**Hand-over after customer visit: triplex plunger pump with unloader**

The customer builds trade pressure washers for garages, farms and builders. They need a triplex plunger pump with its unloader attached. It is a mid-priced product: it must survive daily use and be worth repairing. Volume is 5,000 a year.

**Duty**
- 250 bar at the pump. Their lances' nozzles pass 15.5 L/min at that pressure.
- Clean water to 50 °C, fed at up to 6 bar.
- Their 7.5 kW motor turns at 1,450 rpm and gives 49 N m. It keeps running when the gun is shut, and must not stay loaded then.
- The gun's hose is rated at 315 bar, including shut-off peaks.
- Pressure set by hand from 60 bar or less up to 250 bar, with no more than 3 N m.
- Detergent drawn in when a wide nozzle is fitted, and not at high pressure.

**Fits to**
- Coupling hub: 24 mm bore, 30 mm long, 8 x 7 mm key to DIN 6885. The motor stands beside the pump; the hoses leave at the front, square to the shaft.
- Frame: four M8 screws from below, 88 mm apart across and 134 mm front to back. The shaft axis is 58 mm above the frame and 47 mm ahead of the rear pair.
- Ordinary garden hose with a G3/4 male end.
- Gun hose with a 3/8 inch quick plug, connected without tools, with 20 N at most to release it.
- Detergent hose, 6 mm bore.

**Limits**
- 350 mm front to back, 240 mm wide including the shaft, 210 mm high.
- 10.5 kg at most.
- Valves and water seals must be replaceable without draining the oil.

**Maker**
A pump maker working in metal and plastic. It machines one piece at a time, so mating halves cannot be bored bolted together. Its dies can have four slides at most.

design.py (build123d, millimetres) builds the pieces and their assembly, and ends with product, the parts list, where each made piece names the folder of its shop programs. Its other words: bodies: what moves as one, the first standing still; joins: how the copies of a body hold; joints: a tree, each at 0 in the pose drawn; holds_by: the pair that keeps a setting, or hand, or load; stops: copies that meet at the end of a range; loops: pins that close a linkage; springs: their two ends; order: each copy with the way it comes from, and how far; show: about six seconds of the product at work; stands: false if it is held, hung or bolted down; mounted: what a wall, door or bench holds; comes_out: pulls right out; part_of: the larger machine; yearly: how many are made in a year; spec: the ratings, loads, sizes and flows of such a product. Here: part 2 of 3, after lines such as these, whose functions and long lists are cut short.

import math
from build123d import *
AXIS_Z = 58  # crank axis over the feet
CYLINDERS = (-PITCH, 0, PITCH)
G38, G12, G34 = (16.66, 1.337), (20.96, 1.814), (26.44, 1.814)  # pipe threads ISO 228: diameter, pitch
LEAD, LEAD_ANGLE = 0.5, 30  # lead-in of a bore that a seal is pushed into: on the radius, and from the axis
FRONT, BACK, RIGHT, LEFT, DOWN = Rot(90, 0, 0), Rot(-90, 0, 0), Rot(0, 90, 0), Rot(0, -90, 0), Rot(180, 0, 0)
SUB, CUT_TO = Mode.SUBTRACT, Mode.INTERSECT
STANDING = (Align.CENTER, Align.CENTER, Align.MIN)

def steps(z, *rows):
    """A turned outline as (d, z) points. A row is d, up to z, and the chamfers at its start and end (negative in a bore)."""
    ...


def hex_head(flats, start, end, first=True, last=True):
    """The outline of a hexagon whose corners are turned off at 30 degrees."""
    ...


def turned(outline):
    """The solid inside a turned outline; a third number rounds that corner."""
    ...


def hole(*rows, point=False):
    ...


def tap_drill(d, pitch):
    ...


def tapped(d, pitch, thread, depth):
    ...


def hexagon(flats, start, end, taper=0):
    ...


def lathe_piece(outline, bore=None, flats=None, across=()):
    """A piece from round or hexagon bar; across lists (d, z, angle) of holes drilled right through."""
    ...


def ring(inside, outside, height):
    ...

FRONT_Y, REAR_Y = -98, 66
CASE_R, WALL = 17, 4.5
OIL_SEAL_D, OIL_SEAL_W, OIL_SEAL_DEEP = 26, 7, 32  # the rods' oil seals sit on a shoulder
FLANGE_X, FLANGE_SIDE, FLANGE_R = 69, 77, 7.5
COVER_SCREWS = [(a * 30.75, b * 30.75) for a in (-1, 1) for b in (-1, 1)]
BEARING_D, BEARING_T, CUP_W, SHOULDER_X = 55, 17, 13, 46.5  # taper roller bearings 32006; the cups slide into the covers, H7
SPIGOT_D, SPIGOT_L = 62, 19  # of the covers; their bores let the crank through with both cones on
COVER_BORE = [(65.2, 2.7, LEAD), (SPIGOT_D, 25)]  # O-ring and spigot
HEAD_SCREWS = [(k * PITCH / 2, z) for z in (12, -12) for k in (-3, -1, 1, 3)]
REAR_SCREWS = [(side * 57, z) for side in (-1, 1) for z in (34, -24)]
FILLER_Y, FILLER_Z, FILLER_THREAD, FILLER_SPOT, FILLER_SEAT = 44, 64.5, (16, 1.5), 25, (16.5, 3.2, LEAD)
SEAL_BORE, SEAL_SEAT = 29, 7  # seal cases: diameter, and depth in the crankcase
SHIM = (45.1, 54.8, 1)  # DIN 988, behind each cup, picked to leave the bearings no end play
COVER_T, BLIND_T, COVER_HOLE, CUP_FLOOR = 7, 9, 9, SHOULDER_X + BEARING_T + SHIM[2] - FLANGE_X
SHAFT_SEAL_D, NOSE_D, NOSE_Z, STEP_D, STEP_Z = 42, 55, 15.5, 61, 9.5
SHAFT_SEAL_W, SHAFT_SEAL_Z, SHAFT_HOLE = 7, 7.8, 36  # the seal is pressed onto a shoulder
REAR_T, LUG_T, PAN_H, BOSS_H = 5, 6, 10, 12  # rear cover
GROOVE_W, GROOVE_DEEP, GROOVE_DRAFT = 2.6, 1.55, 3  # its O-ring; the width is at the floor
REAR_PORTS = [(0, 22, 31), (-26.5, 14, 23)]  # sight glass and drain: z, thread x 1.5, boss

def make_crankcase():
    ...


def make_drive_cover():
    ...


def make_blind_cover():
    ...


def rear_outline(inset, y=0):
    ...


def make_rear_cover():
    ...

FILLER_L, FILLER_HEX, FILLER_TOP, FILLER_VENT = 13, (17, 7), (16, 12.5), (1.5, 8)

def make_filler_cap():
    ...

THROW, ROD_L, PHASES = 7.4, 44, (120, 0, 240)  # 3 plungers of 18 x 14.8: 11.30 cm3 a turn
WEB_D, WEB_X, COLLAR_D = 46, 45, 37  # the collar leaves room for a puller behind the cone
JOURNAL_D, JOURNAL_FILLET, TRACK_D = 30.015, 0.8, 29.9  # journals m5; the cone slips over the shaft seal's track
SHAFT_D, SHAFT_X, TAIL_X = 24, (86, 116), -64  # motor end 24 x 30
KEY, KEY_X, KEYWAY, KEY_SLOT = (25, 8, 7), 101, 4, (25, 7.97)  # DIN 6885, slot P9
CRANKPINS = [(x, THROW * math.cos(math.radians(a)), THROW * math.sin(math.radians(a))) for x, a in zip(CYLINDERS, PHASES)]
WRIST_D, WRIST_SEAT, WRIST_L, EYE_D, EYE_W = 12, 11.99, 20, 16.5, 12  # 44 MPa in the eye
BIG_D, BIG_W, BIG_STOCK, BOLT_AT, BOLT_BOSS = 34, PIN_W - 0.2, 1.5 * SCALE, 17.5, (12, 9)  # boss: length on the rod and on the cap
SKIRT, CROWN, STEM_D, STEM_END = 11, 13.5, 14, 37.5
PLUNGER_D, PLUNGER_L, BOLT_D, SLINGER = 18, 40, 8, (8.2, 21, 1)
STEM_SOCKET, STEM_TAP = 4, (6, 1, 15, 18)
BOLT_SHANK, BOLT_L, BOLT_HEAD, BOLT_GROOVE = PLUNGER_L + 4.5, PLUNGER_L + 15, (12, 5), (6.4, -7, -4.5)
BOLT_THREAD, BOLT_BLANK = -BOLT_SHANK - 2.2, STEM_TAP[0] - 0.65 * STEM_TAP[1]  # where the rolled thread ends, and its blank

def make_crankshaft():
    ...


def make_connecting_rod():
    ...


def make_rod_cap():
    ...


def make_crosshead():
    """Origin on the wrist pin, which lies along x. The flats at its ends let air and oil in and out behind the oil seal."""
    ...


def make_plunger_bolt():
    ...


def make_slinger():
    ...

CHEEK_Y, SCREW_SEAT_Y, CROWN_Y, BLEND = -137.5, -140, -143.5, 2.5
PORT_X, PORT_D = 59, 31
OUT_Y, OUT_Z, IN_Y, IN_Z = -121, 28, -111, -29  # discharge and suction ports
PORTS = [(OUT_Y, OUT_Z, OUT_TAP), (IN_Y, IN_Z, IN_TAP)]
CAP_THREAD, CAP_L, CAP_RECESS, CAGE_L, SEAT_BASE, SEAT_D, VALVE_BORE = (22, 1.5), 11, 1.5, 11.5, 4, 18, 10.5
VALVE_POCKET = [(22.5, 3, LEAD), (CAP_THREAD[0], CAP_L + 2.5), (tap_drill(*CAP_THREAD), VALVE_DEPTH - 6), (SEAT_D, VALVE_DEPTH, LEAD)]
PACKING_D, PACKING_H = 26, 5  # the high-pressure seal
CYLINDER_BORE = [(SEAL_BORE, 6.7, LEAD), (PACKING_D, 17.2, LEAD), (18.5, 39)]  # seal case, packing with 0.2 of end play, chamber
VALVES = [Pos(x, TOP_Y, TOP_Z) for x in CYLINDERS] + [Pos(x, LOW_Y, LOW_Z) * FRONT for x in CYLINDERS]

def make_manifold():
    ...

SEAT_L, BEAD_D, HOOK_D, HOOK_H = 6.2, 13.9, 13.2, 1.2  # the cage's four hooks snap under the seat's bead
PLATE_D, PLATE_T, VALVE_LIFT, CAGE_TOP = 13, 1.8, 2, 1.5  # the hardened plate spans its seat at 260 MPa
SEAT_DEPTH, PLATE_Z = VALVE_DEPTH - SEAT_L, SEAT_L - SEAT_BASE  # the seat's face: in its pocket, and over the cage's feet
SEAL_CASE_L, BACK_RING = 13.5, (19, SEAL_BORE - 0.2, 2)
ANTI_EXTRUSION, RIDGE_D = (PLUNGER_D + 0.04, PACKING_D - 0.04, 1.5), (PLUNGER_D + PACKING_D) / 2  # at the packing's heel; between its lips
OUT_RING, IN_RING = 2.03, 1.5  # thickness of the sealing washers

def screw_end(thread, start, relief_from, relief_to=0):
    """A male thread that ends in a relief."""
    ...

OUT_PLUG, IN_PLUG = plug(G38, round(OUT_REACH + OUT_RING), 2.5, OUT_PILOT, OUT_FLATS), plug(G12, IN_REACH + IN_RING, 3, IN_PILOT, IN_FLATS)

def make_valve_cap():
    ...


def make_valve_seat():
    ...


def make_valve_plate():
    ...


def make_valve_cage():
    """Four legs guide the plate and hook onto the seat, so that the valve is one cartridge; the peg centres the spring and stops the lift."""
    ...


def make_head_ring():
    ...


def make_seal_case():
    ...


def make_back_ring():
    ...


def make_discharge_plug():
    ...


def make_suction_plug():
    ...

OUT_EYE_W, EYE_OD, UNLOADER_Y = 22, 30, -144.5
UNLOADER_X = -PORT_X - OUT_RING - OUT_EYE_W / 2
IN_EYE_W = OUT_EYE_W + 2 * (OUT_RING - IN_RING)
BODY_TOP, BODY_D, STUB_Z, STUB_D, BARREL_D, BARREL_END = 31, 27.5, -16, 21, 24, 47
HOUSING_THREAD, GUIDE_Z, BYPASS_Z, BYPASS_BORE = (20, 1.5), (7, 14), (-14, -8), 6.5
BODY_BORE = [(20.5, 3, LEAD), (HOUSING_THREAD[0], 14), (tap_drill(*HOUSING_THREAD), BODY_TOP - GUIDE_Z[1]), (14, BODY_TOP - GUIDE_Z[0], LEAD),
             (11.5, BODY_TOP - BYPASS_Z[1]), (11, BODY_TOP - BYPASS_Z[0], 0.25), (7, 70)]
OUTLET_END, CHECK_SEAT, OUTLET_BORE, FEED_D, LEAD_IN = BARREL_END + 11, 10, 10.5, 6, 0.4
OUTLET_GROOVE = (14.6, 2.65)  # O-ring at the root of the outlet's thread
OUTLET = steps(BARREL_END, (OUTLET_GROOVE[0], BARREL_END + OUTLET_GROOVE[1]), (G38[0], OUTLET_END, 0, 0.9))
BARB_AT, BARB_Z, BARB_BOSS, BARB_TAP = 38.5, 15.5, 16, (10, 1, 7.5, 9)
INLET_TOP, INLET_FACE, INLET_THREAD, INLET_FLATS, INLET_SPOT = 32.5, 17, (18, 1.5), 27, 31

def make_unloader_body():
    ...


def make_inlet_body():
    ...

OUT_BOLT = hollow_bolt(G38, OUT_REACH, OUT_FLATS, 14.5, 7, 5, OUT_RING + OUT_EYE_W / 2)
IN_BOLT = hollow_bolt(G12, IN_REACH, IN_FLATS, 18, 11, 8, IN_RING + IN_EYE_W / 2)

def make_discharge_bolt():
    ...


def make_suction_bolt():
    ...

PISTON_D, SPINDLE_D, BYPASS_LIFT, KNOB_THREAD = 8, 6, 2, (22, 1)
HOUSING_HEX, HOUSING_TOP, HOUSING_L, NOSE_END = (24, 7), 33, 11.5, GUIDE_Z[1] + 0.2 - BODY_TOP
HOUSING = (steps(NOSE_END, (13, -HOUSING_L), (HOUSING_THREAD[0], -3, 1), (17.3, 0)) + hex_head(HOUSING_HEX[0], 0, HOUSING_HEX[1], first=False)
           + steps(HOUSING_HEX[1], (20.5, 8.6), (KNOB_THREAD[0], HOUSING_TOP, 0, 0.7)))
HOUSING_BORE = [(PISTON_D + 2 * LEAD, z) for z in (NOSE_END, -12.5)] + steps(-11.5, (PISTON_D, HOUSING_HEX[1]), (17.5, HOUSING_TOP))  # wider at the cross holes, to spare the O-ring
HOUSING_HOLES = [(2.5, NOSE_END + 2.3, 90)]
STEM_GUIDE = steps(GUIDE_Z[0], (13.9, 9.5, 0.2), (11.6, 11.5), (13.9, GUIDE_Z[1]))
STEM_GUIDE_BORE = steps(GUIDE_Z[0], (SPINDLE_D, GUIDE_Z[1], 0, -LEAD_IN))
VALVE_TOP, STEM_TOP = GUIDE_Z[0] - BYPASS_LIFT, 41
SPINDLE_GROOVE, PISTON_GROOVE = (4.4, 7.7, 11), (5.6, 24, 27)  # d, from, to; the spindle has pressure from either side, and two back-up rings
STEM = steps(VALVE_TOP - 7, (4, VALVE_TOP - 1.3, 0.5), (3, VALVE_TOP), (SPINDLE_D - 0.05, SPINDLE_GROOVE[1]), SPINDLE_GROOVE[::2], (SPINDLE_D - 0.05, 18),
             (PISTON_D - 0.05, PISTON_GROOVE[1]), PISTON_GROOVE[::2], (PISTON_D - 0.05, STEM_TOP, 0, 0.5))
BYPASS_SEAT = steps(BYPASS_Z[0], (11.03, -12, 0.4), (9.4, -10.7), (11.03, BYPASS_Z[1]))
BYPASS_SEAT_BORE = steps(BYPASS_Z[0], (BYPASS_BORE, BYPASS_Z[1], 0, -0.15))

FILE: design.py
BYPASS_VALVE, BYPASS_FLATS, BYPASS_TAP = [(4.2, BYPASS_Z[1] - 1.3), (9, BYPASS_Z[1] + 1.1), (9, VALVE_TOP)], 8, (4, 0.7, 8.2, 9.6)
SPRING_SEAT, SPRING_Z, SPRING_L = steps(0, (17, 3, 0.3), (9.6, 7, 0, 0.5)), STEM_TOP + 3, 38
KNOB_DOWN = 2.5  # turns from the drawn setting to the locknut and 250 bar; six and a half turns back from there give 47 bar
LOCKNUT_Z, LOCKNUT = BODY_TOP + 8.6, (28, 6)

ADJUSTER_Z = LOCKNUT_Z + LOCKNUT[1] + KNOB_DOWN
ADJUSTER_FLATS, ADJUSTER_L, ADJUSTER_DEPTH, ADJUSTER_TAP = 25, 41, SPRING_Z + SPRING_L - ADJUSTER_Z, 21
KNOB_D, KNOB_H, KNOB_ROOF, KNOB_RIBS = (34, 32.4), 50.5, 3.6, 12
KNOB_Z = ADJUSTER_Z + ADJUSTER_L + KNOB_ROOF - KNOB_H


def make_piston_housing():
    return lathe_piece(HOUSING, HOUSING_BORE, HOUSING_HEX[0], HOUSING_HOLES)


def make_stem_guide():
    return lathe_piece(STEM_GUIDE, STEM_GUIDE_BORE)


def make_stem():
    return lathe_piece(STEM)


def make_bypass_seat():
    return lathe_piece(BYPASS_SEAT, BYPASS_SEAT_BORE)


def make_bypass_valve():
    with BuildPart() as valve:
        add(lathe_piece(BYPASS_VALVE, flats=BYPASS_FLATS))
        with Locations((0, 0, VALVE_TOP)):
            add(tapped(*BYPASS_TAP), mode=SUB)
    return valve.part


def make_spring_seat():
    return lathe_piece(SPRING_SEAT)


def make_locknut():
    with BuildPart() as nut:
        add(lathe_piece(steps(0, (*LOCKNUT, 0.4, 0.4)), steps(0, (KNOB_THREAD[0], LOCKNUT[1]))))
        with Locations(Pos(0, 0, LOCKNUT[1] / 2) * BACK):
            Cylinder(1.5, LOCKNUT[0], align=STANDING, mode=SUB)
    return nut.part


def make_adjuster():
    bore = steps(0, (KNOB_THREAD[0], ADJUSTER_TAP), (tap_drill(*KNOB_THREAD), ADJUSTER_DEPTH), (5, ADJUSTER_L))
    return lathe_piece(hex_head(ADJUSTER_FLATS, 0, ADJUSTER_L), bore, ADJUSTER_FLATS)


def knob_room():
    """The knob's inside: a skirt round the locknut, and a hexagon that drives the adjuster."""
    with BuildPart() as room:
        add(DOWN * hexagon(ADJUSTER_FLATS + 0.1, KNOB_ROOF - KNOB_H, 0, taper=-0.6))
        add(turned([(29.8, 0), (28.5, KNOB_H)]), mode=CUT_TO)
        add(turned([(30, 0), (29.7, 8)]))
    return room.part


def make_knob():
    lean = math.degrees(math.atan2(KNOB_D[0] - KNOB_D[1], 2 * KNOB_H)) / 2
    with BuildPart() as knob:
        add(turned([(KNOB_D[0] + 3, 0), (KNOB_D[0] + 3, 1.5), (KNOB_D[0], 2), (KNOB_D[1], KNOB_H, 3)]))
        with PolarLocations(KNOB_D[0] / 2 - 0.8, KNOB_RIBS, start_angle=15):
            add(Rot(0, -lean, 0) * turned([(4.4, 1), (3.5, KNOB_H - 4.5, 1.6)]))
        add([knob_room(), Pos(0, 0, KNOB_H) * turned([(5.4, -KNOB_ROOF), (5.4, -3.4), (11.4, -0.4), (11.6, 0)])], mode=SUB)
    return knob.part


# Outlet check valve and injector; z runs forward from the stem
POPPET_END, POPPET_LIFT = 24, 4.5
POPPET = steps(CHECK_SEAT - 3, (FEED_D - 0.1, 7.9, 0.3), (4.4, 9.2), (FEED_D - 0.1, CHECK_SEAT), (8, 17.5), (OUTLET_BORE - 0.15, POPPET_END, 0.4))
POPPET_BORE, POPPET_HOLES = steps(12.5, (5.5, 19), (8, POPPET_END)), [(3, 15, 0), (3, 15, 90)]
INJECTOR_Z = (POPPET_END + POPPET_LIFT, OUTLET_END + 0.3)
INJECTOR = steps(INJECTOR_Z[0], (10.4, 32.5), (8.1, 34.5), (10.4, BARB_AT - 2), (8.1, BARB_AT + 2), (10.4, 42.5), (8.1, 44.5), (10.4, INJECTOR_Z[1]))
INJECTOR_BORE = steps(INJECTOR_Z[0], (8, 31), (2.1, BARB_AT - 1), (2.8, 46)) + [(4, 46), (7, INJECTOR_Z[1])]
INJECTOR_HOLES = [(1.5, BARB_AT, 90)]
BARB_HEX, BARB_L, BARB_STUD, BARB_BALL, BARB_POCKET, BARB_LIFT = (13, 4.5), 19, 7, 4, 1.4, 1.5
BARB_RIDGES = [point for z in (7.5, 11.3, 15.1) for point in ((6.4, z), (7.8, z + 0.8), (7.8, z + 1.2))] + [(6, BARB_L)]
BARB = screw_end(BARB_TAP, -BARB_STUD, -1.6) + hex_head(BARB_HEX[0], 0, BARB_HEX[1], first=False) + [(7.8, BARB_HEX[1]), (7.8, 5.5)] + BARB_RIDGES
BARB_BORE = steps(-BARB_STUD, (5, BARB_POCKET), (3, BARB_L))


def make_poppet():
    return lathe_piece(POPPET, POPPET_BORE, across=POPPET_HOLES)


def make_injector():
    return lathe_piece(INJECTOR, INJECTOR_BORE, across=INJECTOR_HOLES)


def make_barb():
    return lathe_piece(BARB, BARB_BORE, BARB_HEX[0])


# Quick coupler for the 3/8 inch pressure washer plug; z runs forward from the barrel's end
COUPLER_HEX, COUPLER_D, COUPLER_L, SOCKET_D = (22, 8.5), 20, 29.5, 14.4
COUPLER_FLOOR, COUPLER_STEP, PLUG_SEAL = INJECTOR_Z[1] - BARREL_END, 13, (17.2, 14, 16.65)
BALL_D, BALL_Z, BALL_R, BALLS = 3.5, 24, 8.3, 6
SNAP_Z, SNAP_WIRE, SNAP_ANGLE, SNAP_GROOVE = 27, 1.2, 340, 1.3
SLEEVE_GUIDE = (21.9, 14)  # the sleeve's tail runs on this shoulder, and the spring stands on it
COUPLER = hex_head(COUPLER_HEX[0], 0, COUPLER_HEX[1])[:-1] + steps(COUPLER_HEX[1], SLEEVE_GUIDE, (COUPLER_D, SNAP_Z - SNAP_GROOVE / 2),
                                                                   (COUPLER_D - SNAP_WIRE, SNAP_Z + SNAP_GROOVE / 2), (COUPLER_D, COUPLER_L, 0, 0.4))
COUPLER_BORE = steps(0, (17.8, OUTLET_GROOVE[1], -LEAD), (G38[0], COUPLER_FLOOR - 2), (17, COUPLER_FLOOR), (8, COUPLER_STEP), (SOCKET_D, PLUG_SEAL[1]),
                     (PLUG_SEAL[0], PLUG_SEAL[2]), (SOCKET_D, COUPLER_L, 0, -0.5))
DIMPLE, DIMPLE_Z = (3, 0.2), 5.5  # in the top flat of the hexagon
BALL_HOLE = (3.6, 2.75)  # the drill's point leaves a lip that keeps the ball in
SLEEVE_Z, SLEEVE_PULL, LAND = (12.5, 29), 4, (23, 25.9)
RAMP = (22.5, LAND[1] + 2)  # 30 degrees: it pushes the balls home, and stops on the snap ring
SLEEVE_RECESS = 22.8  # room for the spring's coils, which grow as it is pressed
SLEEVE = steps(SLEEVE_Z[0], (29, 18, 0.6)) + [(26, 19.5), (26, 23)] + steps(24, (28, SLEEVE_Z[1], 0, 0.8))
SLEEVE_BORE = (steps(SLEEVE_Z[0], (SLEEVE_GUIDE[0] + 0.25, SLEEVE_GUIDE[1]), (SLEEVE_RECESS, LAND[0]), (COUPLER_D + 0.15, LAND[1]))
               + [RAMP, (RAMP[0], SLEEVE_Z[1])])

# Inlet: swivel nut G3/4; z runs forward from the inlet body's face
NIPPLE_FLANGE, NIPPLE_KEY = (10, 12.5), 10
NIPPLE = steps(-10, (INLET_THREAD[0], -3, 1), (15.3, 0), (21, NIPPLE_FLANGE[0]), (24, NIPPLE_FLANGE[1]))
NUT_FLATS, NUT_Z, NUT_THREAD_Z, HOSE_WASHER = 30, (7, 24), 14.5, (18, 25, 3)
NUT_BORE = steps(NUT_Z[0], (21.2, NIPPLE_FLANGE[0] - 0.1), (tap_drill(*G34), NUT_THREAD_Z), (G34[0], NUT_Z[1]))


def make_coupler_body():
    with BuildPart() as body:
        add(lathe_piece(COUPLER, COUPLER_BORE, COUPLER_HEX[0]))
        add([Rot(0, 0, 360 * k / BALLS) * Pos(COUPLER_D / 2, 0, BALL_Z) * RIGHT * hole(BALL_HOLE, point=True) for k in range(BALLS)], mode=SUB)
        add(Pos(0, COUPLER_HEX[0] / 2, DIMPLE_Z) * BACK * hole(DIMPLE, point=True), mode=SUB)
    return body.part


def make_coupler_sleeve():
    return lathe_piece(SLEEVE, SLEEVE_BORE)


def make_inlet_nipple():
    with BuildPart() as nipple:
        add(turned(NIPPLE))
        add(hexagon(NIPPLE_KEY, NIPPLE[0][1], NIPPLE[-1][1]), mode=SUB)
    return nipple.part


def make_swivel_nut():
    return lathe_piece(hex_head(NUT_FLATS, *NUT_Z), NUT_BORE, NUT_FLATS)


# ---------------------------------------------------------------- springs and standard parts
BACK_UP_T = 1  # PTFE rings beside the O-rings that slide or pulse under 250 bar
SPRINGS = {  # wire, outside, active coils, free length, fitted length
    "Valve spring": (0.6, 8.4, 2.5, 8.1, CAGE_L - CAGE_TOP - PLATE_Z - PLATE_T), "Main spring": (3.1, 17.1, 7, 43.5, SPRING_L),
    "Poppet spring": (0.6, 7.5, 5, 17, 12), "Barb spring": (0.25, 4, 5, 9.5, BARB_TAP[3] - 1), "Sleeve spring": (0.9, 21.9, 1.5, 20, LAND[0] - SLEEVE_GUIDE[1])}


def make_spring(name):
    wire, outside, coils, free, fitted = SPRINGS[name]
    return ring(outside - 2 * wire, outside, fitted)


def make_o_ring(bore, cord):
    with BuildPart() as piece:
        Torus((bore + cord) / 2, cord / 2)
    return piece.part


def make_back_up_ring(groove, bore):
    """The scarf cut lets it open over the groove's edge."""
    with BuildPart() as piece:
        add(ring(groove[0] + 0.04, bore - 0.04, BACK_UP_T))
        with Locations(Pos(bore / 2, 0, BACK_UP_T / 2) * Rot(60, 0, 0)):
            Box(bore - 2, 0.15, 4 * BACK_UP_T, mode=SUB)
    return piece.part


def make_cover_o_ring():
    with BuildPart() as piece:
        path = rear_outline(WALL / 2, GROOVE_DEEP / 2).wire()
        with BuildSketch(Plane(path @ 0, z_dir=path % 0)):
            Circle(1)
        sweep(path=path)
    return piece.part


def make_cap_screw(d, length):
    head, key = {5: (8.5, 4), 6: (10, 5), 8: (13, 6)}[d]
    return socketed(steps(-length, (d, 0, 0.6), (head, d, 0, d / 12)), key, 0.55 * d)


def socketed(outline, key, depth):
    with BuildPart() as screw:
        add(turned(outline))
        add(hexagon(key, outline[-1][1] - depth, outline[-1][1]), mode=SUB)
    return screw.part


def make_lip_seal(shaft, outside, width):
    """Air side on z = 0."""
    with BuildPart() as seal:
        add(lathe_piece(steps(0, (outside, width, 0.4, 0.4)), [(shaft + 1.5, 0), (shaft, 0.5), (shaft + 2, 2), (shaft, 0.72 * width), (shaft + 2.5, width)]))
        with Locations((0, 0, 2)):
            add(ring(shaft + 5, outside - 3.5, width), mode=SUB)
    return seal.part


def make_u_cup(outside, height):
    """Heel on z = 0; the lips, toward the pressure, are drawn as they stand before fitting."""
    with BuildPart() as seal:
        add(lathe_piece(*[[(d, 0), (d, height / 3), (d + flare, height - 0.6), (d - flare, height)] for d, flare in ((outside, 0.6), (PLUNGER_D, -0.6))]))
        with BuildSketch(Plane.XZ):
            with Locations(((PLUNGER_D + outside) / 4, height)):
                Polygon((-0.7, 0), (0, -0.45 * height), (0.7, 0), align=None)
        revolve(axis=Axis.Z, mode=SUB)
    return seal.part


def make_bearing_cup():
    return lathe_piece(steps(0, (BEARING_D, CUP_W, 1)), [(44.2, 0), (51.6, CUP_W)])


def make_bearing_cone():
    """Inner ring, rollers and cage as one."""
    return lathe_piece([(35.5, 0), (35.5, 1.5), (44.7, 1.5), (51.3, CUP_W), (43, 15), (43, BEARING_T)], steps(0, (30, BEARING_T, 0, -1)))


def make_key():
    with BuildPart() as key:
        with BuildSketch():
            SlotOverall(*KEY[:2])
        extrude(amount=KEY[2])
        chamfer(key.edges().group_by(Axis.Z)[-1], 0.4)
    return key.part


def make_ball(d):
    with BuildPart() as ball:
        Sphere(d / 2)
    return ball.part


def make_snap_ring():
    with BuildPart() as piece:
        Torus(COUPLER_D / 2, SNAP_WIRE / 2, major_angle=SNAP_ANGLE)
    return piece.part


def make_strainer():
    """The flat mesh in the hose washer, drawn with fewer openings."""
    with BuildPart() as mesh:
        add(turned([(18, 0), (18, 0.4)]))
        add([Rot(0, 0, 360 * k / count) * Pos(radius, 0, 1) * hole((1.2, 3))
             for radius, count in ((0, 1), (2.1, 6), (4.2, 12), (6.3, 18)) for k in range(count)], mode=SUB)
    return mesh.part


def make_bonded_lip():
    with BuildPart() as lip:
        with BuildSketch(Plane.XZ):
            Polygon((8.64, 0.6), (9, -0.3), (9.8, 0), (9.8, OUT_RING), (9, OUT_RING + 0.3), (8.64, 1.4), align=None)
        revolve(axis=Axis.Z)
    return lip.part


def make_drain_plug():
    with BuildPart() as plug:
        add([turned(screw_end((14, 1.5), -12, -2.25) + steps(0, (19, 3, 0, 0.5))), lathe_piece(hex_head(13, 3, 9, first=False), flats=13)])
    return plug.part


def make_sight_glass():
    return lathe_piece(steps(-10, (22, 0, 1)) + hex_head(27, 0, 7, first=False), steps(-10, (16, 4)), 27)


def up(z):
    return Pos(0, 0, z)


PUMP = up(AXIS_Z)
WRIST_Y = [y - math.sqrt(ROD_L ** 2 - z ** 2) for x, y, z in CRANKPINS]
UNLOADER = PUMP * Pos(UNLOADER_X, UNLOADER_Y, OUT_Z)
INLET = PUMP * Pos(UNLOADER_X, UNLOADER_Y, IN_Z)
OUTFLOW, SWIVEL = UNLOADER * FRONT, INLET * FRONT * up(INLET_FACE)
SOCKET, DETERGENT = OUTFLOW * up(BARREL_END), UNLOADER * Pos(0, -BARB_AT, BARB_Z + 1)
BARB_FLOOR = -1 - BARB_TAP[3]

if __name__ == "__main__":
    sides = [PUMP * RIGHT, PUMP * LEFT]
    bearings = [side * up(SHOULDER_X + BEARING_T) * DOWN for side in sides]
    rods = [PUMP * Plane(pin, (0, y - pin[1], -pin[2]), (-1, 0, 0)).location for pin, y in zip(CRANKPINS, WRIST_Y)]
    heads = [PUMP * Pos(x, y, 0) * FRONT for x, y in zip(CYLINDERS, WRIST_Y)]
    tips = [head * up(STEM_END + SLINGER[2] + PLUNGER_L) for head in heads]

    stacks = [PUMP * Pos(x, FRONT_Y + SEAL_SEAT - BACK_RING[2] - SEAL_CASE_L, 0) * BACK for x in CYLINDERS]
    valves = [PUMP * place for place in VALVES]
    seats = [valve * up(-SEAT_DEPTH) for valve in valves]
    heels = [stack * DOWN * up(ANTI_EXTRUSION[2]) for stack in stacks]
    high, low = PUMP * Pos(0, OUT_Y, OUT_Z), PUMP * Pos(0, IN_Y, IN_Z)
    high_rings = [high * RIGHT * up(PORT_X), high * LEFT * up(PORT_X), high * LEFT * up(PORT_X + OUT_RING + OUT_EYE_W)]
    low_rings = [low * RIGHT * up(PORT_X), low * LEFT * up(PORT_X), low * LEFT * up(PORT_X + IN_RING + IN_EYE_W)]
    window, drain = [PUMP * Pos(0, REAR_Y + BOSS_H, z) * BACK for z, d, boss in REAR_PORTS]
    filler, knob = PUMP * Pos(0, FILLER_Y, FILLER_Z), UNLOADER * up(KNOB_Z)

    def copies(piece, places):
        return [place * piece for place in places]

    assembly = Compound(children=[
        PUMP * make_crankcase(),  # Crankcase-1
        PUMP * make_crankshaft(),  # Crankshaft-1
        PUMP * Pos(KEY_X, 0, SHAFT_D / 2 - KEYWAY) * make_key(),  # Key-1
        *copies(make_bearing_cup(), bearings),  # Bearing cup
        *copies(make_bearing_cone(), bearings),  # Bearing cone
        *copies(ring(*SHIM), [side * up(SHOULDER_X + BEARING_T) for side in sides]),  # Shim
        sides[0] * up(FLANGE_X) * make_drive_cover(),  # Drive cover-1
        sides[1] * up(FLANGE_X) * make_blind_cover(),  # Blind cover-1
        *copies(make_o_ring(62, 2), [side * up(FLANGE_X - COVER_BORE[0][1] / 2) for side in sides]),  # Cover O-ring
        sides[0] * up(FLANGE_X + SHAFT_SEAL_Z + SHAFT_SEAL_W) * DOWN * make_lip_seal(TRACK_D, SHAFT_SEAL_D, SHAFT_SEAL_W),  # Shaft seal-1
        *copies(make_cap_screw(8, 20), [side * Pos(a, b, FLANGE_X + t) for side, t in zip(sides, (COVER_T, BLIND_T)) for a, b in COVER_SCREWS]),  # Cover screw
        PUMP * make_rear_cover(),  # Rear cover-1
        PUMP * make_cover_o_ring(),  # Rear O-ring-1
        *copies(make_cap_screw(6, 16), [PUMP * Pos(x, REAR_Y + LUG_T, z) * BACK for x, z in REAR_SCREWS]),  # Rear screw
        window * ring(22.2, 27, 1.5),  # Sight glass ring-1
        window * up(1.5) * make_sight_glass(),  # Sight glass-1
        drain * ring(14.2, 20, 1.5),  # Drain ring-1
        drain * up(1.5) * make_drain_plug(),  # Drain plug-1
        filler * make_filler_cap(),  # Filler cap-1
        filler * up(-1.25) * make_o_ring(13.2, 1.8),  # Filler O-ring-1
        *copies(make_connecting_rod(), rods),  # Connecting rod
        *copies(make_rod_cap(), [rod * Rot(0, 0, 180) for rod in rods]),  # Rod cap
        *copies(make_cap_screw(5, 20), [rod * Pos(-BOLT_BOSS[1], y, 0) * LEFT for rod in rods for y in (-BOLT_AT, BOLT_AT)]),  # Rod screw
        *copies(make_crosshead(), heads),  # Crosshead
        *copies(turned(steps(0, (WRIST_D, WRIST_L, 0.4, 0.4))), [head * RIGHT * up(-WRIST_L / 2) for head in heads]),  # Wrist pin
        *copies(make_lip_seal(STEM_D, OIL_SEAL_D, OIL_SEAL_W), [PUMP * Pos(x, FRONT_Y + OIL_SEAL_DEEP - OIL_SEAL_W, 0) * BACK for x in CYLINDERS]),  # Oil seal
        *copies(make_slinger(), [head * up(STEM_END) for head in heads]),  # Slinger
        *copies(lathe_piece(steps(-PLUNGER_L, (PLUNGER_D, 0, 0.3, 0.8)), steps(-PLUNGER_L, (BOLT_D, 0))), tips),  # Plunger
        *copies(ring(8.2, 12, 1), tips),  # Plunger washer
        *copies(make_plunger_bolt(), [tip * up(1) for tip in tips]),  # Plunger bolt
        *copies(make_o_ring(6, 1), [tip * up(1 + (sum(BOLT_GROOVE[1:]) + BACK_UP_T) / 2) for tip in tips]),  # Plunger O-ring
        *copies(make_back_up_ring(BOLT_GROOVE, BOLT_D), [tip * up(1 + BOLT_GROOVE[1]) for tip in tips]),  # Plunger back-up ring
        PUMP * make_manifold(),  # Manifold-1
        *copies(make_cap_screw(6, 55), [PUMP * Pos(x, SCREW_SEAT_Y, z) * FRONT for x, z in HEAD_SCREWS]),  # Head screw
        *copies(make_head_ring(), [PUMP * Pos(x, FRONT_Y - CYLINDER_BORE[1][1], 0) * BACK for x in CYLINDERS]),  # Head ring
        *copies(make_u_cup(PACKING_D, PACKING_H), heels),  # Pressure seal
        *copies(ring(*ANTI_EXTRUSION), [heel * DOWN for heel in heels]),  # Anti-extrusion ring
        *copies(make_seal_case(), stacks),  # Seal case
        *copies(make_o_ring(26, 1.5), [stack * up(6) for stack in stacks]),  # Seal case O-ring
        *copies(make_u_cup(24, 4.5), [stack * up(SEAL_CASE_L) * DOWN for stack in stacks]),  # Low-pressure seal
        *copies(make_back_ring(), [stack * up(SEAL_CASE_L) for stack in stacks]),  # Back ring
        *copies(make_valve_seat(), [seat * up(-SEAT_L) for seat in seats]),  # Valve seat
        *copies(make_o_ring(15, 1.5), [seat * up(SEAT_BASE / 2 - SEAT_L) for seat in seats]),  # Seat O-ring
        *copies(make_valve_plate(), seats),  # Valve plate
        *copies(make_spring("Valve spring"), [seat * up(PLATE_T) for seat in seats]),  # Valve spring
        *copies(make_valve_cage(), [seat * up(-PLATE_Z) for seat in seats]),  # Valve cage
        *copies(make_valve_cap(), [valve * Rot(0, 0, turn) for valve, turn in zip(valves, (0, 30, 0, 35, 35, 35))]),  # Valve cap
        *copies(make_o_ring(19, 2), [valve * up(-1.5) for valve in valves]),  # Cap O-ring
        *copies(ring(19.63, 23.8, OUT_RING), high_rings),  # Bonded seal
        *copies(make_bonded_lip(), high_rings),  # Bonded lip
        *copies(ring(21.2, 26, IN_RING), low_rings),  # Suction ring
        high_rings[0] * up(OUT_RING) * Rot(0, 0, 15) * make_discharge_plug(),  # Discharge plug-1
        low_rings[0] * up(IN_RING) * Rot(0, 0, 15) * make_suction_plug(),  # Suction plug-1
        high_rings[2] * up(OUT_RING) * make_discharge_bolt(),  # Discharge bolt-1
        low_rings[2] * up(IN_RING) * make_suction_bolt(),  # Suction bolt-1
        UNLOADER * make_unloader_body(),  # Unloader body-1
        UNLOADER * up(-31.7) * make_o_ring(11.5, 2),  # Spigot O-ring-1
        UNLOADER * make_bypass_seat(),  # Bypass seat-1
        UNLOADER * up(-11.35) * make_o_ring(9, 1),  # Bypass O-ring-1
        UNLOADER * make_bypass_valve(),  # Bypass valve-1
        UNLOADER * make_stem(),  # Stem-1
        *copies(make_o_ring(4.2, 1), [UNLOADER * up(sum(SPINDLE_GROOVE[1:]) / 2), OUTFLOW * up(8.55)]),  # Small O-ring
        *copies(make_back_up_ring(SPINDLE_GROOVE, SPINDLE_D), [UNLOADER * up(z) for z in (SPINDLE_GROOVE[1], SPINDLE_GROOVE[2] - BACK_UP_T)]),  # Spindle back-up ring
        UNLOADER * up((sum(PISTON_GROOVE[1:]) - BACK_UP_T) / 2) * make_o_ring(5.5, 1.5),  # Piston O-ring-1
        UNLOADER * up(PISTON_GROOVE[2] - BACK_UP_T) * make_back_up_ring(PISTON_GROOVE, PISTON_D),  # Piston back-up ring-1
        UNLOADER * make_stem_guide(),  # Stem guide-1
        UNLOADER * up(10.5) * make_o_ring(11, 1.5),  # Guide O-ring-1
        UNLOADER * up(BODY_TOP) * make_piston_housing(),  # Piston housing-1
        UNLOADER * up(BODY_TOP - 1.5) * make_o_ring(17, 2),  # Housing O-ring-1
        UNLOADER * up(STEM_TOP) * make_spring_seat(),  # Spring seat-1
        UNLOADER * up(SPRING_Z) * make_spring("Main spring"),  # Main spring-1
        UNLOADER * up(LOCKNUT_Z) * make_locknut(),  # Locknut-1
        UNLOADER * Pos(0, KNOB_THREAD[0] / 2 + 3, LOCKNUT_Z + LOCKNUT[1] / 2) * BACK * socketed(steps(-3, (3, 0, 0.35)), 1.5, 1.5),  # Set screw-1
        UNLOADER * up(ADJUSTER_Z) * make_adjuster(),  # Adjuster-1
        knob * make_knob(),  # Knob-1
        knob * up(KNOB_H - 0.5) * socketed([(4, -10), (5, -9.5), (5, -3.1), (11.2, 0)], 3, 2.2),  # Knob screw-1
        OUTFLOW * make_poppet(),  # Poppet-1
        OUTFLOW * up(POPPET_END - 5) * make_spring("Poppet spring"),  # Poppet spring-1
        OUTFLOW * make_injector(),  # Injector-1
        *copies(make_o_ring(8, 1.5), [OUTFLOW * up(33.5), OUTFLOW * up(43.5)]),  # Injector O-ring
        DETERGENT * up(-1) * ring(10.2, 13.5, 1),  # Barb ring-1
        DETERGENT * make_barb(),  # Barb-1
        DETERGENT * up(BARB_POCKET - 0.6) * make_o_ring(2.6, 1.3),  # Barb O-ring-1
        DETERGENT * up(-0.9) * make_ball(BARB_BALL),  # Barb ball-1
        DETERGENT * up(BARB_FLOOR) * make_spring("Barb spring"),  # Barb spring-1
        SOCKET * Rot(0, 0, 20) * make_coupler_body(),  # Coupler body-1
        SOCKET * up(OUTLET_GROOVE[1] / 2) * make_o_ring(14, 2),  # Outlet O-ring-1
        SOCKET * up(sum(PLUG_SEAL[1:]) / 2) * make_o_ring(13.5, 2),  # Coupler O-ring-1
        *copies(make_ball(BALL_D), [SOCKET * Rot(0, 0, 20 + 360 * k / BALLS) * Pos(BALL_R, 0, BALL_Z) for k in range(BALLS)]),  # Locking ball
        SOCKET * up(SLEEVE_GUIDE[1]) * make_spring("Sleeve spring"),  # Sleeve spring-1
        SOCKET * make_coupler_sleeve(),  # Coupler sleeve-1
        SOCKET * up(SNAP_Z) * make_snap_ring(),  # Snap ring-1
        INLET * make_inlet_body(),  # Inlet body-1
        SWIVEL * make_inlet_nipple(),  # Inlet nipple-1
        SWIVEL * up(-1.5) * make_o_ring(15, 2),  # Nipple O-ring-1
        SWIVEL * Rot(0, 0, 22) * make_swivel_nut(),  # Swivel nut-1
        SWIVEL * up(NIPPLE_FLANGE[1]) * ring(*HOSE_WASHER),  # Hose washer-1
        SWIVEL * up(NIPPLE_FLANGE[1] + 1.3) * make_strainer(),  # Strainer-1
    ])


# ---------------------------------------------------------------- product
def at(place, z=0):
    return list((place * up(z)).position)


def thread(male, size, start, end, place=Location()):
    return {"male": male, "d": size[0], "pitch": size[1], "from": at(place, start), "to": at(place, end)}


def made(material, finish, *threads):
    return {"material": material, "finish": finish, "threads": list(threads)}


def bought(name, material, finish, *threads):
    return {"bought": name, **made(material, finish, *threads)}


def each(name, count, first=1):
    return [f"{name}-{k}" for k in range(first, first + count)]


def put(names, way=None, travel=60, **more):
    """One step of assembly; a name without a number is the piece's only copy."""
    names = [n if n[0] == "@" or n[-1].isdigit() else n + "-1" for n in ([names] if isinstance(names, str) else names)]
    return {"put": names, **({"from": list(way), "travel": travel} if way else {}), **more}


def group(name, way, travel, *order):
    return [{"group": name, "steps": list(order)}, put("@" + name, way, travel)]


def slide(name, place, z, way, travel, low, high, **more):
    """A piece that a spring holds on its seat or stop: its joint and its stops."""
    return ({"name": name, "type": "slide", "on": "frame", "moves": name, "at": at(place, z), "axis": list(way), "range": [0, travel], **more},
            [{"joint": name, "at": end, "between": pair} for end, pair in ((0, low), (travel, high)) if pair])


XP, XM, YP, YM, ZP, ZM = (1, 0, 0), (-1, 0, 0), (0, 1, 0), (0, -1, 0), (0, 0, 1), (0, 0, -1)
BRASS, FORGED, CAST, STAINLESS, HARD = "brass C360", "brass CW617N", "aluminium A380", "stainless steel 303", "stainless steel 420"
THREE, SIX = (1, 2, 3), range(1, 7)
VALVE_WAYS = [ZP] * 3 + [YM] * 3
MADE = {
    "Crankcase": made(CAST, "#2b282d paint", thread(False, FILLER_THREAD, -FILLER_SEAT[1], -15, Pos(0, FILLER_Y, FILLER_Z))),
    "Drive cover": made(CAST, "aluminium"),
    "Blind cover": made(CAST, "#2b282d paint"),
    "Rear cover": made(CAST, "#2b282d paint"),
    "Filler cap": made("PA6", "#f0242c plastic", thread(True, FILLER_THREAD, -2.5, -FILLER_L)),
    "Crankshaft": made("alloy steel 42CrMo4", "ground steel"),  # the forging is tempered to 30 HRC before it is cut
    "Connecting rod": made(FORGED, "brass"),
    "Rod cap": made(FORGED, "brass"),
    "Crosshead": made(HARD, "ground steel", thread(False, STEM_TAP, STEM_END - STEM_SOCKET, STEM_END - STEM_TAP[2])),
    "Slinger": made("copper", "copper"),
    "Plunger bolt": made("stainless steel 304", "stainless steel", thread(True, STEM_TAP, BOLT_THREAD, -BOLT_L)),
    "Manifold": made(FORGED, "brass", *[thread(False, CAP_THREAD, -3, -VALVE_POCKET[1][1], place) for place in VALVES],
                     *[thread(False, tap, PORT_X, PORT_X - tap[2], Pos(0, y, z) * side) for y, z, tap in PORTS for side in (RIGHT, LEFT)]),
    "Head ring": made(BRASS, "brass"),
    "Seal case": made(BRASS, "brass"),
    "Back ring": made("brass C260", "brass"),
    "Valve seat": made(HARD, "stainless steel"),
    "Valve plate": made(HARD, "ground steel"),
    "Valve cage": made("acetal (POM)", "white plastic"),
    "Valve cap": made(BRASS, "nickel", thread(True, CAP_THREAD, -3, -CAP_L)),
    "Discharge plug": made(BRASS, "brass", thread(True, G38, OUT_PLUG[2][1], OUT_PLUG[0][1])),
    "Suction plug": made(BRASS, "brass", thread(True, G12, IN_PLUG[2][1], IN_PLUG[0][1])),
    "Discharge bolt": made(BRASS, "brass", thread(True, G38, OUT_BOLT[0][2][1], OUT_BOLT[0][0][1])),
    "Suction bolt": made(BRASS, "brass", thread(True, G12, IN_BOLT[0][2][1], IN_BOLT[0][0][1])),
    "Unloader body": made(FORGED, "brass", thread(False, HOUSING_THREAD, BODY_TOP - 3, BODY_TOP - BODY_BORE[1][1]), thread(True, G38, OUTLET[1][1], OUTLET_END, FRONT),
                          thread(False, BARB_TAP, 0, -BARB_TAP[2], Pos(0, -BARB_AT, BARB_Z))),
    "Bypass seat": made(HARD, "ground steel"),

    "Bypass valve": made(HARD, "ground steel", thread(False, BYPASS_TAP, VALVE_TOP, VALVE_TOP - BYPASS_TAP[2])),
    "Stem": made(STAINLESS, "stainless steel", thread(True, BYPASS_TAP, VALVE_TOP - 1.3, STEM[0][1])),
    "Stem guide": made(BRASS, "brass"),
    "Piston housing": made(BRASS, "brass", thread(True, HOUSING_THREAD, -3, -HOUSING_L), thread(True, KNOB_THREAD, 8.6, HOUSING_TOP)),
    "Spring seat": made("free-cutting steel 11SMnPb30", "zinc steel"),
    "Locknut": made(BRASS, "brass", thread(False, KNOB_THREAD, 0, LOCKNUT[1])),
    "Adjuster": made(BRASS, "brass", thread(False, KNOB_THREAD, 0, ADJUSTER_TAP)),
    "Knob": made("PA6", "#1b1c1f plastic"),
    "Poppet": made(BRASS, "brass"),
    "Injector": made(STAINLESS, "stainless steel"),
    "Barb": made(BRASS, "brass", thread(True, BARB_TAP, -1.6, BARB[0][1])),
    "Coupler body": made(STAINLESS, "stainless steel", thread(False, G38, OUTLET_GROOVE[1], COUPLER_FLOOR - 2)),
    "Coupler sleeve": made(BRASS, "brass"),
    "Snap ring": {**made("stainless spring steel 301", "stainless steel"), "flexible": True},
    "Inlet body": made(FORGED, "#222125 paint", thread(False, INLET_THREAD, INLET_FACE - 3, INLET_FACE - 12.5, FRONT)),
    "Inlet nipple": made(BRASS, "brass", thread(True, INLET_THREAD, -3, -10)),
    "Swivel nut": made(BRASS, "brass", thread(False, G34, NUT_Z[1], NUT_THREAD_Z)),
    **{name: made("stainless steel 304", "stainless steel") for name in SPRINGS},
    "Main spring": made("spring steel", "zinc steel"),
}
O_RINGS = {  # by hardness: those that hold 250 bar are the hard ones
    70: {"Cover": "62x2", "Filler": "13.2x1.8", "Seal case": "26x1.5", "Spigot": "11.5x2", "Nipple": "15x2"},
    90: {"Plunger": "6x1", "Seat": "15x1.5", "Cap": "19x2", "Bypass": "9x1", "Small": "4.2x1", "Piston": "5.5x1.5", "Guide": "11x1.5", "Housing": "17x2",
         "Injector": "8x1.5", "Barb": "2.6x1.3", "Outlet": "14x2", "Coupler": "13.5x2"}}
BOUGHT = {
    **{f"{name} O-ring": {"bought": f"ORING {size}", "material": f"rubber NBR, {shore} Shore A"} for shore, sizes in O_RINGS.items() for name, size in sizes.items()},
    **{f"{name} back-up ring": {**bought(f"back-up ring {size}, PTFE, scarf-cut", "PTFE", "white plastic"), "flexible": True} for name, size in
       (("Plunger", "6.4 x 8 x 1"), ("Spindle", "4.4 x 6 x 1"), ("Piston", "5.6 x 8 x 1"))},
    "Anti-extrusion ring": bought("back-up ring 18 x 26 x 1.5, glass-filled PTFE", "PTFE", "white plastic"),
    **{name: {"bought": size, "finish": "blackened steel"} for name, size in
       (("Cover screw", "ISO4762 M8x20"), ("Head screw", "ISO4762 M6x55"), ("Rear screw", "ISO4762 M6x16"), ("Rod screw", "ISO4762 M5x20"))},  # grade 12.9
    "Knob screw": {"bought": "ISO10642 M5x10", "finish": "stainless steel"},
    "Set screw": {"bought": "ISO4026 M3x3", "finish": "stainless steel"},
    "Rear O-ring": bought("nitrile O-ring 115 x 2, laid in its groove", "rubber NBR", "black rubber"),
    "Key": bought("parallel key DIN6885 A 8 x 7 x 25, steel C45", "steel C45", "bright steel"),
    "Bearing cup": bought("taper roller bearing 32006, 30 x 55 x 17", "bearing steel 100Cr6", "ground steel"),
    "Bearing cone": bought("taper roller bearing 32006, 30 x 55 x 17", "bearing steel 100Cr6", "ground steel"),
    "Shim": bought("shim ring 45 x 55 x 1, steel, DIN 988", "steel DC01", "bright steel"),
    "Shaft seal": bought("rotary shaft seal 30 x 42 x 7, type AS, nbr", "rubber NBR", "black rubber"),
    "Oil seal": bought("lip seal 14 x 26 x 7, nbr", "rubber NBR", "black rubber"),
    "Wrist pin": bought("hardened dowel pin 12 m6 x 20, steel, ISO 8734", "hardened steel, 60 HRC", "ground steel"),
    "Plunger": {**bought("ceramic plunger sleeve 18 x 8 x 40, polished alumina", "ceramic", "white"), "grams": 32},
    "Pressure seal": bought("plunger U-seal 18 x 26 x 5, fabric-reinforced nitrile, 400 bar", "rubber NBR", "black rubber"),
    "Low-pressure seal": bought("plunger U-seal 18 x 24 x 4.5, nitrile", "rubber NBR", "black rubber"),
    "Bonded seal": bought("bonded seal G 3/8, 17.28 x 23.8 x 2.03, stainless 316 and nitrile, 400 bar", "stainless steel 316", "stainless steel"),
    "Bonded lip": bought("bonded seal G 3/8, 17.28 x 23.8 x 2.03, stainless 316 and nitrile, 400 bar", "rubber NBR", "black rubber"),
    **{name: bought(f"flat sealing ring DIN 7603 {size}, copper", "copper", "copper") for name, size in
       (("Suction ring", "21 x 26 x 1.5"), ("Drain ring", "14 x 20 x 1.5"), ("Plunger washer", "8 x 12 x 1"), ("Barb ring", "10 x 13.5 x 1"))},
    "Sight glass ring": bought("flat sealing ring DIN 7603 22 x 27 x 1.5, vulcanised fibre", "phenolic laminate", "dark red plastic"),
    "Drain plug": bought("screw plug DIN910 M14x1.5, steel, hexagon head 13", "mild steel S235", "zinc steel", thread(True, (14, 1.5), -2.25, -12)),
    "Sight glass": bought("oil sight glass M22x1.5, clear polyamide", "PA6", "clear", thread(True, (22, 1.5), 0, -10)),
    "Barb ball": bought("stainless ball 4", "stainless steel 316", "stainless steel"),
    "Locking ball": bought("stainless ball 3.5", HARD, "stainless steel"),
    "Hose washer": bought("hose washer G3/4 with flat strainer", "rubber EPDM", "black rubber"),
    "Strainer": bought("hose washer G3/4 with flat strainer", "stainless steel 304", "grey"),
}
SLIDES = [*[slide(f"valve {k}", PUMP * place, -SEAT_DEPTH, way, VALVE_LIFT, [f"Valve plate-{k}", f"Valve seat-{k}"], [f"Valve plate-{k}", f"Valve cage-{k}"], holds_by="load")
            for k, place, way in zip(SIX, VALVES, VALVE_WAYS)],
          slide("bypass", UNLOADER, 0, ZP, BYPASS_LIFT, ["Bypass valve-1", "Bypass seat-1"], ["Bypass valve-1", "Stem guide-1"], holds_by="load"),
          slide("check valve", OUTFLOW, CHECK_SEAT, YM, POPPET_LIFT, ["Poppet-1", "Unloader body-1"], ["Poppet-1", "Injector-1"], holds_by="load"),
          slide("detergent", DETERGENT, 0, ZM, BARB_LIFT, ["Barb ball-1", "Barb O-ring-1"], None, holds_by="load"),  # no stop: it floats on its spring
          slide("sleeve", SOCKET, BALL_Z, YP, SLEEVE_PULL, ["Coupler sleeve-1", "Snap ring-1"], ["Coupler sleeve-1", "Coupler body-1"])]
SPRING_ENDS = [*[(f"Valve spring-{k}", PUMP * place, (f"valve {k}", PLATE_T - SEAT_DEPTH), ("frame", CAP_RECESS - CAP_L - CAGE_TOP)) for k, place in zip(SIX, VALVES)],
               ("Main spring-1", UNLOADER, ("bypass", SPRING_Z), ("knob", SPRING_Z + SPRING_L)),  # the adjuster leaves it five and a half turns up
               ("Poppet spring-1", OUTFLOW, ("check valve", POPPET_END - 5), ("frame", POPPET_END + 7)),
               ("Barb spring-1", DETERGENT, ("frame", BARB_FLOOR), ("detergent", -2)),
               ("Sleeve spring-1", SOCKET, ("frame", SLEEVE_GUIDE[1]), ("sleeve", LAND[0]))]
ROD_PARTS = [[f"Connecting rod-{k}", f"Crosshead-{k}", f"Wrist pin-{k}"] for k in THREE]
# The crank goes in at the back of the covers' bores, past rods that are pushed forward; the press for each cone bears on its other end.
# Swung level, the rods go 2 further and clear the cones, so that the crank comes out for service, and goes back, with both on.
CRANK_ROOM, ROD_PARK = (SPIGOT_D - WEB_D) / 2 - 0.2, -16.8
PARKED = {name: [0, ROD_PARK - y, 0] for names, (x, y, z) in zip(ROD_PARTS, CRANKPINS) for name in names}

ORDER = [
    put("Crankcase"),
    *[step for k, (rod, head, pin) in zip(THREE, ROD_PARTS) for step in group(f"rod {k}", YP, 160, put(head), put(rod, YP, 30), put(pin, XP, 30))],
    put("Crankshaft", path=[[0, CRANK_ROOM, 0], [140, 0, 0]], aside=PARKED),
    put("Bearing cone-1", XP, 80), put("Bearing cone-2", XM, 30),
    *[put(names, path=[[0, (y - wrist) * share, z * share], [0, 80, -z]]) for k, (x, y, z), wrist in zip(THREE, CRANKPINS, WRIST_Y)
      for names, share in ((f"Rod cap-{k}", 0.25), (each("Rod screw", 2, 2 * k - 1), 0.5))],
    *group("drive cover", XP, 70, put("Drive cover"), put("Shaft seal", XP, 20), *[put(name, XM, 30) for name in ("Cover O-ring-1", "Shim-1", "Bearing cup-1")]),
    put(each("Cover screw", 4), XP),
    *group("blind cover", XM, 30, put("Blind cover"), *[put(name, XP, 30) for name in ("Cover O-ring-2", "Shim-2", "Bearing cup-2")]),
    put(each("Cover screw", 4, 5), XM),
    put("Key", ZP, 20),
    *group("rear cover", YP, 30, put("Rear cover"), put("Rear O-ring", YM, 20), put("Drain ring", YP), put("Drain plug", YP), put("Sight glass ring", YP), put("Sight glass", YP)),
    put(each("Rear screw", 4), YP),
    *group("filler", ZP, 30, put("Filler cap"), put("Filler O-ring", ZM, 20)),
    put(each("Oil seal", 3), YM), put(each("Slinger", 3), YM), put(each("Plunger", 3), YM),
    *[step for k in THREE for step in group(f"bolt {k}", YM, 70, put(f"Plunger bolt-{k}"), *[put(f"Plunger {name}-{k}", YP) for name in ("washer", "O-ring", "back-up ring")])],
    put(each("Back ring", 3), YM),
    *group("head", YM, 60, put("Manifold"), *[put(each(name, 3), YP, 30) for name in ("Head ring", "Pressure seal", "Anti-extrusion ring")],
           *[step for k in THREE for step in group(f"seals {k}", YP, 30, put(f"Seal case-{k}"), put(f"Seal case O-ring-{k}", YM, 20), put(f"Low-pressure seal-{k}", YP, 20))],
           *[step for k, way in zip(SIX, VALVE_WAYS) for back in [[-v for v in way]] for step in
             [*group(f"cartridge {k}", way, 40, put(f"Valve seat-{k}"), put(f"Seat O-ring-{k}", back, 10),
                     *[put(f"Valve {name}-{k}", way, 20) for name in ("plate", "spring", "cage")]),
              *group(f"cap {k}", way, 30, put(f"Valve cap-{k}"), put(f"Cap O-ring-{k}", back, 20))]],
           put(["Bonded seal-1", "Bonded lip-1"], XP), put("Discharge plug", XP), put("Suction ring-1", XP), put("Suction plug", XP)),
    put(each("Head screw", 8), YM, 80),
    put(["Bonded seal-2", "Bonded lip-2"], XM), put("Suction ring-2", XM),
    *group("unloader", XM, 60, put("Unloader body"),
           *group("bypass seat", ZP, 60, put("Bypass seat"), put("Bypass O-ring", ZM, 10)),
           *group("stem", ZP, 60, put("Stem"), *[put(name, ZM, 20) for name in ("Spindle back-up ring-2", "Small O-ring-1", "Spindle back-up ring-1")],
                  put("Piston O-ring", ZP, 30), put("Piston back-up ring", ZP, 30),
                  *group("guide", ZM, 30, put("Stem guide"), put("Guide O-ring", ZM, 10)), put("Bypass valve", ZM, 20)),
           *group("housing", ZP, 50, put("Piston housing"), put("Housing O-ring", ZM, 30)),
           put("Locknut", ZP, 40), put("Set screw", YP, 10), put("Spring seat", ZP, 40), put("Main spring", ZP, 40),
           put("Adjuster", ZP, 50), put("Knob", ZP), put("Knob screw", ZP, 20),
           *group("poppet", YM, 60, put("Poppet"), put("Small O-ring-2", YP, 10)), put("Poppet spring", YM),
           *group("injector", YM, 40, put("Injector"), put("Injector O-ring-1", YP, 15), put("Injector O-ring-2", YM, 25)), put("Outlet O-ring", YM, 15),
           *group("coupler", YM, 30, put("Coupler body"), put("Coupler O-ring", YM, 25),
                  *[put(f"Locking ball-{k + 1}", (math.cos(a), 0, math.sin(a)), 10) for k in range(BALLS) for a in [math.radians(20 + 360 * k / BALLS)]],
                  put("Sleeve spring", YM, 25), put("Coupler sleeve", YM, 25), put("Snap ring", in_place="opened")),
           put("Barb spring", ZP, 20), put("Barb ball", ZP, 20), put("Barb ring", ZP, 20), *group("barb", ZP, 20, put("Barb"), put("Barb O-ring", ZM, 15)),
           put("Spigot O-ring", ZM, 15),
           *group("inlet", ZM, 30, put("Inlet body"),
                  *group("swivel", YM, 30, put("Inlet nipple"), put("Swivel nut", YP, 40), put("Nipple O-ring", YP, 20)), put(["Hose washer", "Strainer"], YM, 25))),
    put(["Bonded seal-3", "Bonded lip-3"], XM), put("Discharge bolt", XM), put("Suction ring-3", XM), put("Suction bolt", XM),
]

product = {
    "name": "Triplex plunger pump with bypass unloader",
    "yearly": 5000,
    "part_of": "pressure washer",
    "stands": False,
    "mounted": ["Crankcase-1"],
    "pieces": {**{name: {"folder": name.lower().replace(" ", "_"), **entry} for name, entry in MADE.items()}, **BOUGHT},
    "bodies": {
        "frame": ["Crankcase-1"],  # with the locknut, which is set once on test, and the locking balls, which give way to the plug
        "crank": ["Crankshaft-1", "Key-1", *each("Bearing cone", 2)],
        **{f"rod {k}": [f"Connecting rod-{k}", f"Rod cap-{k}", *each("Rod screw", 2, 2 * k - 1)] for k in THREE},
        **{f"plunger {k}": [f"{name}-{k}" for name in ("Crosshead", "Wrist pin", "Slinger", "Plunger", "Plunger washer", "Plunger bolt", "Plunger O-ring", "Plunger back-up ring")]
           for k in THREE},
        **{f"valve {k}": [f"Valve plate-{k}"] for k in SIX},
        "bypass": ["Stem-1", "Bypass valve-1", "Small O-ring-1", *each("Spindle back-up ring", 2), "Piston O-ring-1", "Piston back-up ring-1", "Spring seat-1"],
        "knob": ["Adjuster-1", "Knob-1", "Knob screw-1"],
        "filler": ["Filler cap-1", "Filler O-ring-1"],
        "check valve": ["Poppet-1", "Small O-ring-2"],
        "detergent": ["Barb ball-1"],
        "sleeve": ["Coupler sleeve-1"],
        "swivel": ["Swivel nut-1", "Hose washer-1", "Strainer-1"]},
    "joins": [["Key-1", "Crankshaft-1", "press"], ["Shaft seal-1", "Drive cover-1", "press"], ["Bypass seat-1", "Unloader body-1", "press"],
              ["Hose washer-1", "Swivel nut-1", "press"], ["Snap ring-1", "Coupler body-1", "snap"],
              *[[f"Bearing cone-{k}", "Crankshaft-1", "press"] for k in (1, 2)], *[[f"Valve cage-{k}", f"Valve seat-{k}", "snap"] for k in SIX],
              *[[f"Wrist pin-{k}", f"Crosshead-{k}", "press"] for k in THREE], *[[f"Oil seal-{k}", "Crankcase-1", "press"] for k in THREE],
              # Thread locker, on the threads that reciprocate and on the nipple, which the swivel nut drags round
              ["Bypass valve-1", "Stem-1", "glue"], ["Inlet nipple-1", "Inlet body-1", "glue"], *[[f"Plunger bolt-{k}", f"Crosshead-{k}", "glue"] for k in THREE],
              *[[screw, f"Connecting rod-{k}", "glue"] for k in THREE for screw in each("Rod screw", 2, 2 * k - 1)]],
    "joints": [
        {"name": "crank", "type": "hinge", "on": "frame", "moves": "crank", "at": at(PUMP), "axis": XP},
        *[{"name": f"rod {k}", "type": "hinge", "on": "crank", "moves": f"rod {k}", "at": at(PUMP * Pos(pin)), "axis": XP} for k, pin in zip(THREE, CRANKPINS)],
        *[{"name": f"plunger {k}", "type": "slide", "on": "frame", "moves": f"plunger {k}", "at": [x, y, AXIS_Z], "axis": YM,
           "range": [y + ROD_L - THROW, y + ROD_L + THROW]} for k, x, y in zip(THREE, CYLINDERS, WRIST_Y)],
        *[joint for joint, stops in SLIDES],
        {"name": "knob", "type": "screw", "on": "frame", "moves": "knob", "at": at(UNLOADER, ADJUSTER_Z), "axis": ZP, "pitch": KNOB_THREAD[1],
         "range": [-360 * KNOB_DOWN, 360 * math.ceil(BODY_TOP + HOUSING_TOP - ADJUSTER_Z)], "comes_out": True, "holds_by": ["Adjuster-1", "Piston housing-1"]},
        {"name": "filler", "type": "screw", "on": "frame", "moves": "filler", "at": [0, FILLER_Y, AXIS_Z + FILLER_Z], "axis": ZP, "pitch": FILLER_THREAD[1],
         "range": [0, 360 * FILLER_L / FILLER_THREAD[1]], "comes_out": True, "holds_by": ["Filler O-ring-1", "Crankcase-1"]},
        {"name": "swivel", "type": "hinge", "on": "frame", "moves": "swivel", "at": at(SWIVEL, NIPPLE_FLANGE[0]), "axis": YM, "holds_by": "hand"}],
    "stops": [*[stop for joint, stops in SLIDES for stop in stops], {"joint": "knob", "at": -360 * KNOB_DOWN, "between": ["Adjuster-1", "Locknut-1"]}],
    "loops": [{"between": [f"rod {k}", f"plunger {k}"], "at": [x, y, AXIS_Z], "axis": XP} for k, x, y in zip(THREE, CYLINDERS, WRIST_Y)],
    "springs": [{"copy": name, "from": [a, at(place, za)], "to": [b, at(place, zb)]} for name, place, (a, za), (b, zb) in SPRING_ENDS],
    "order": ORDER,
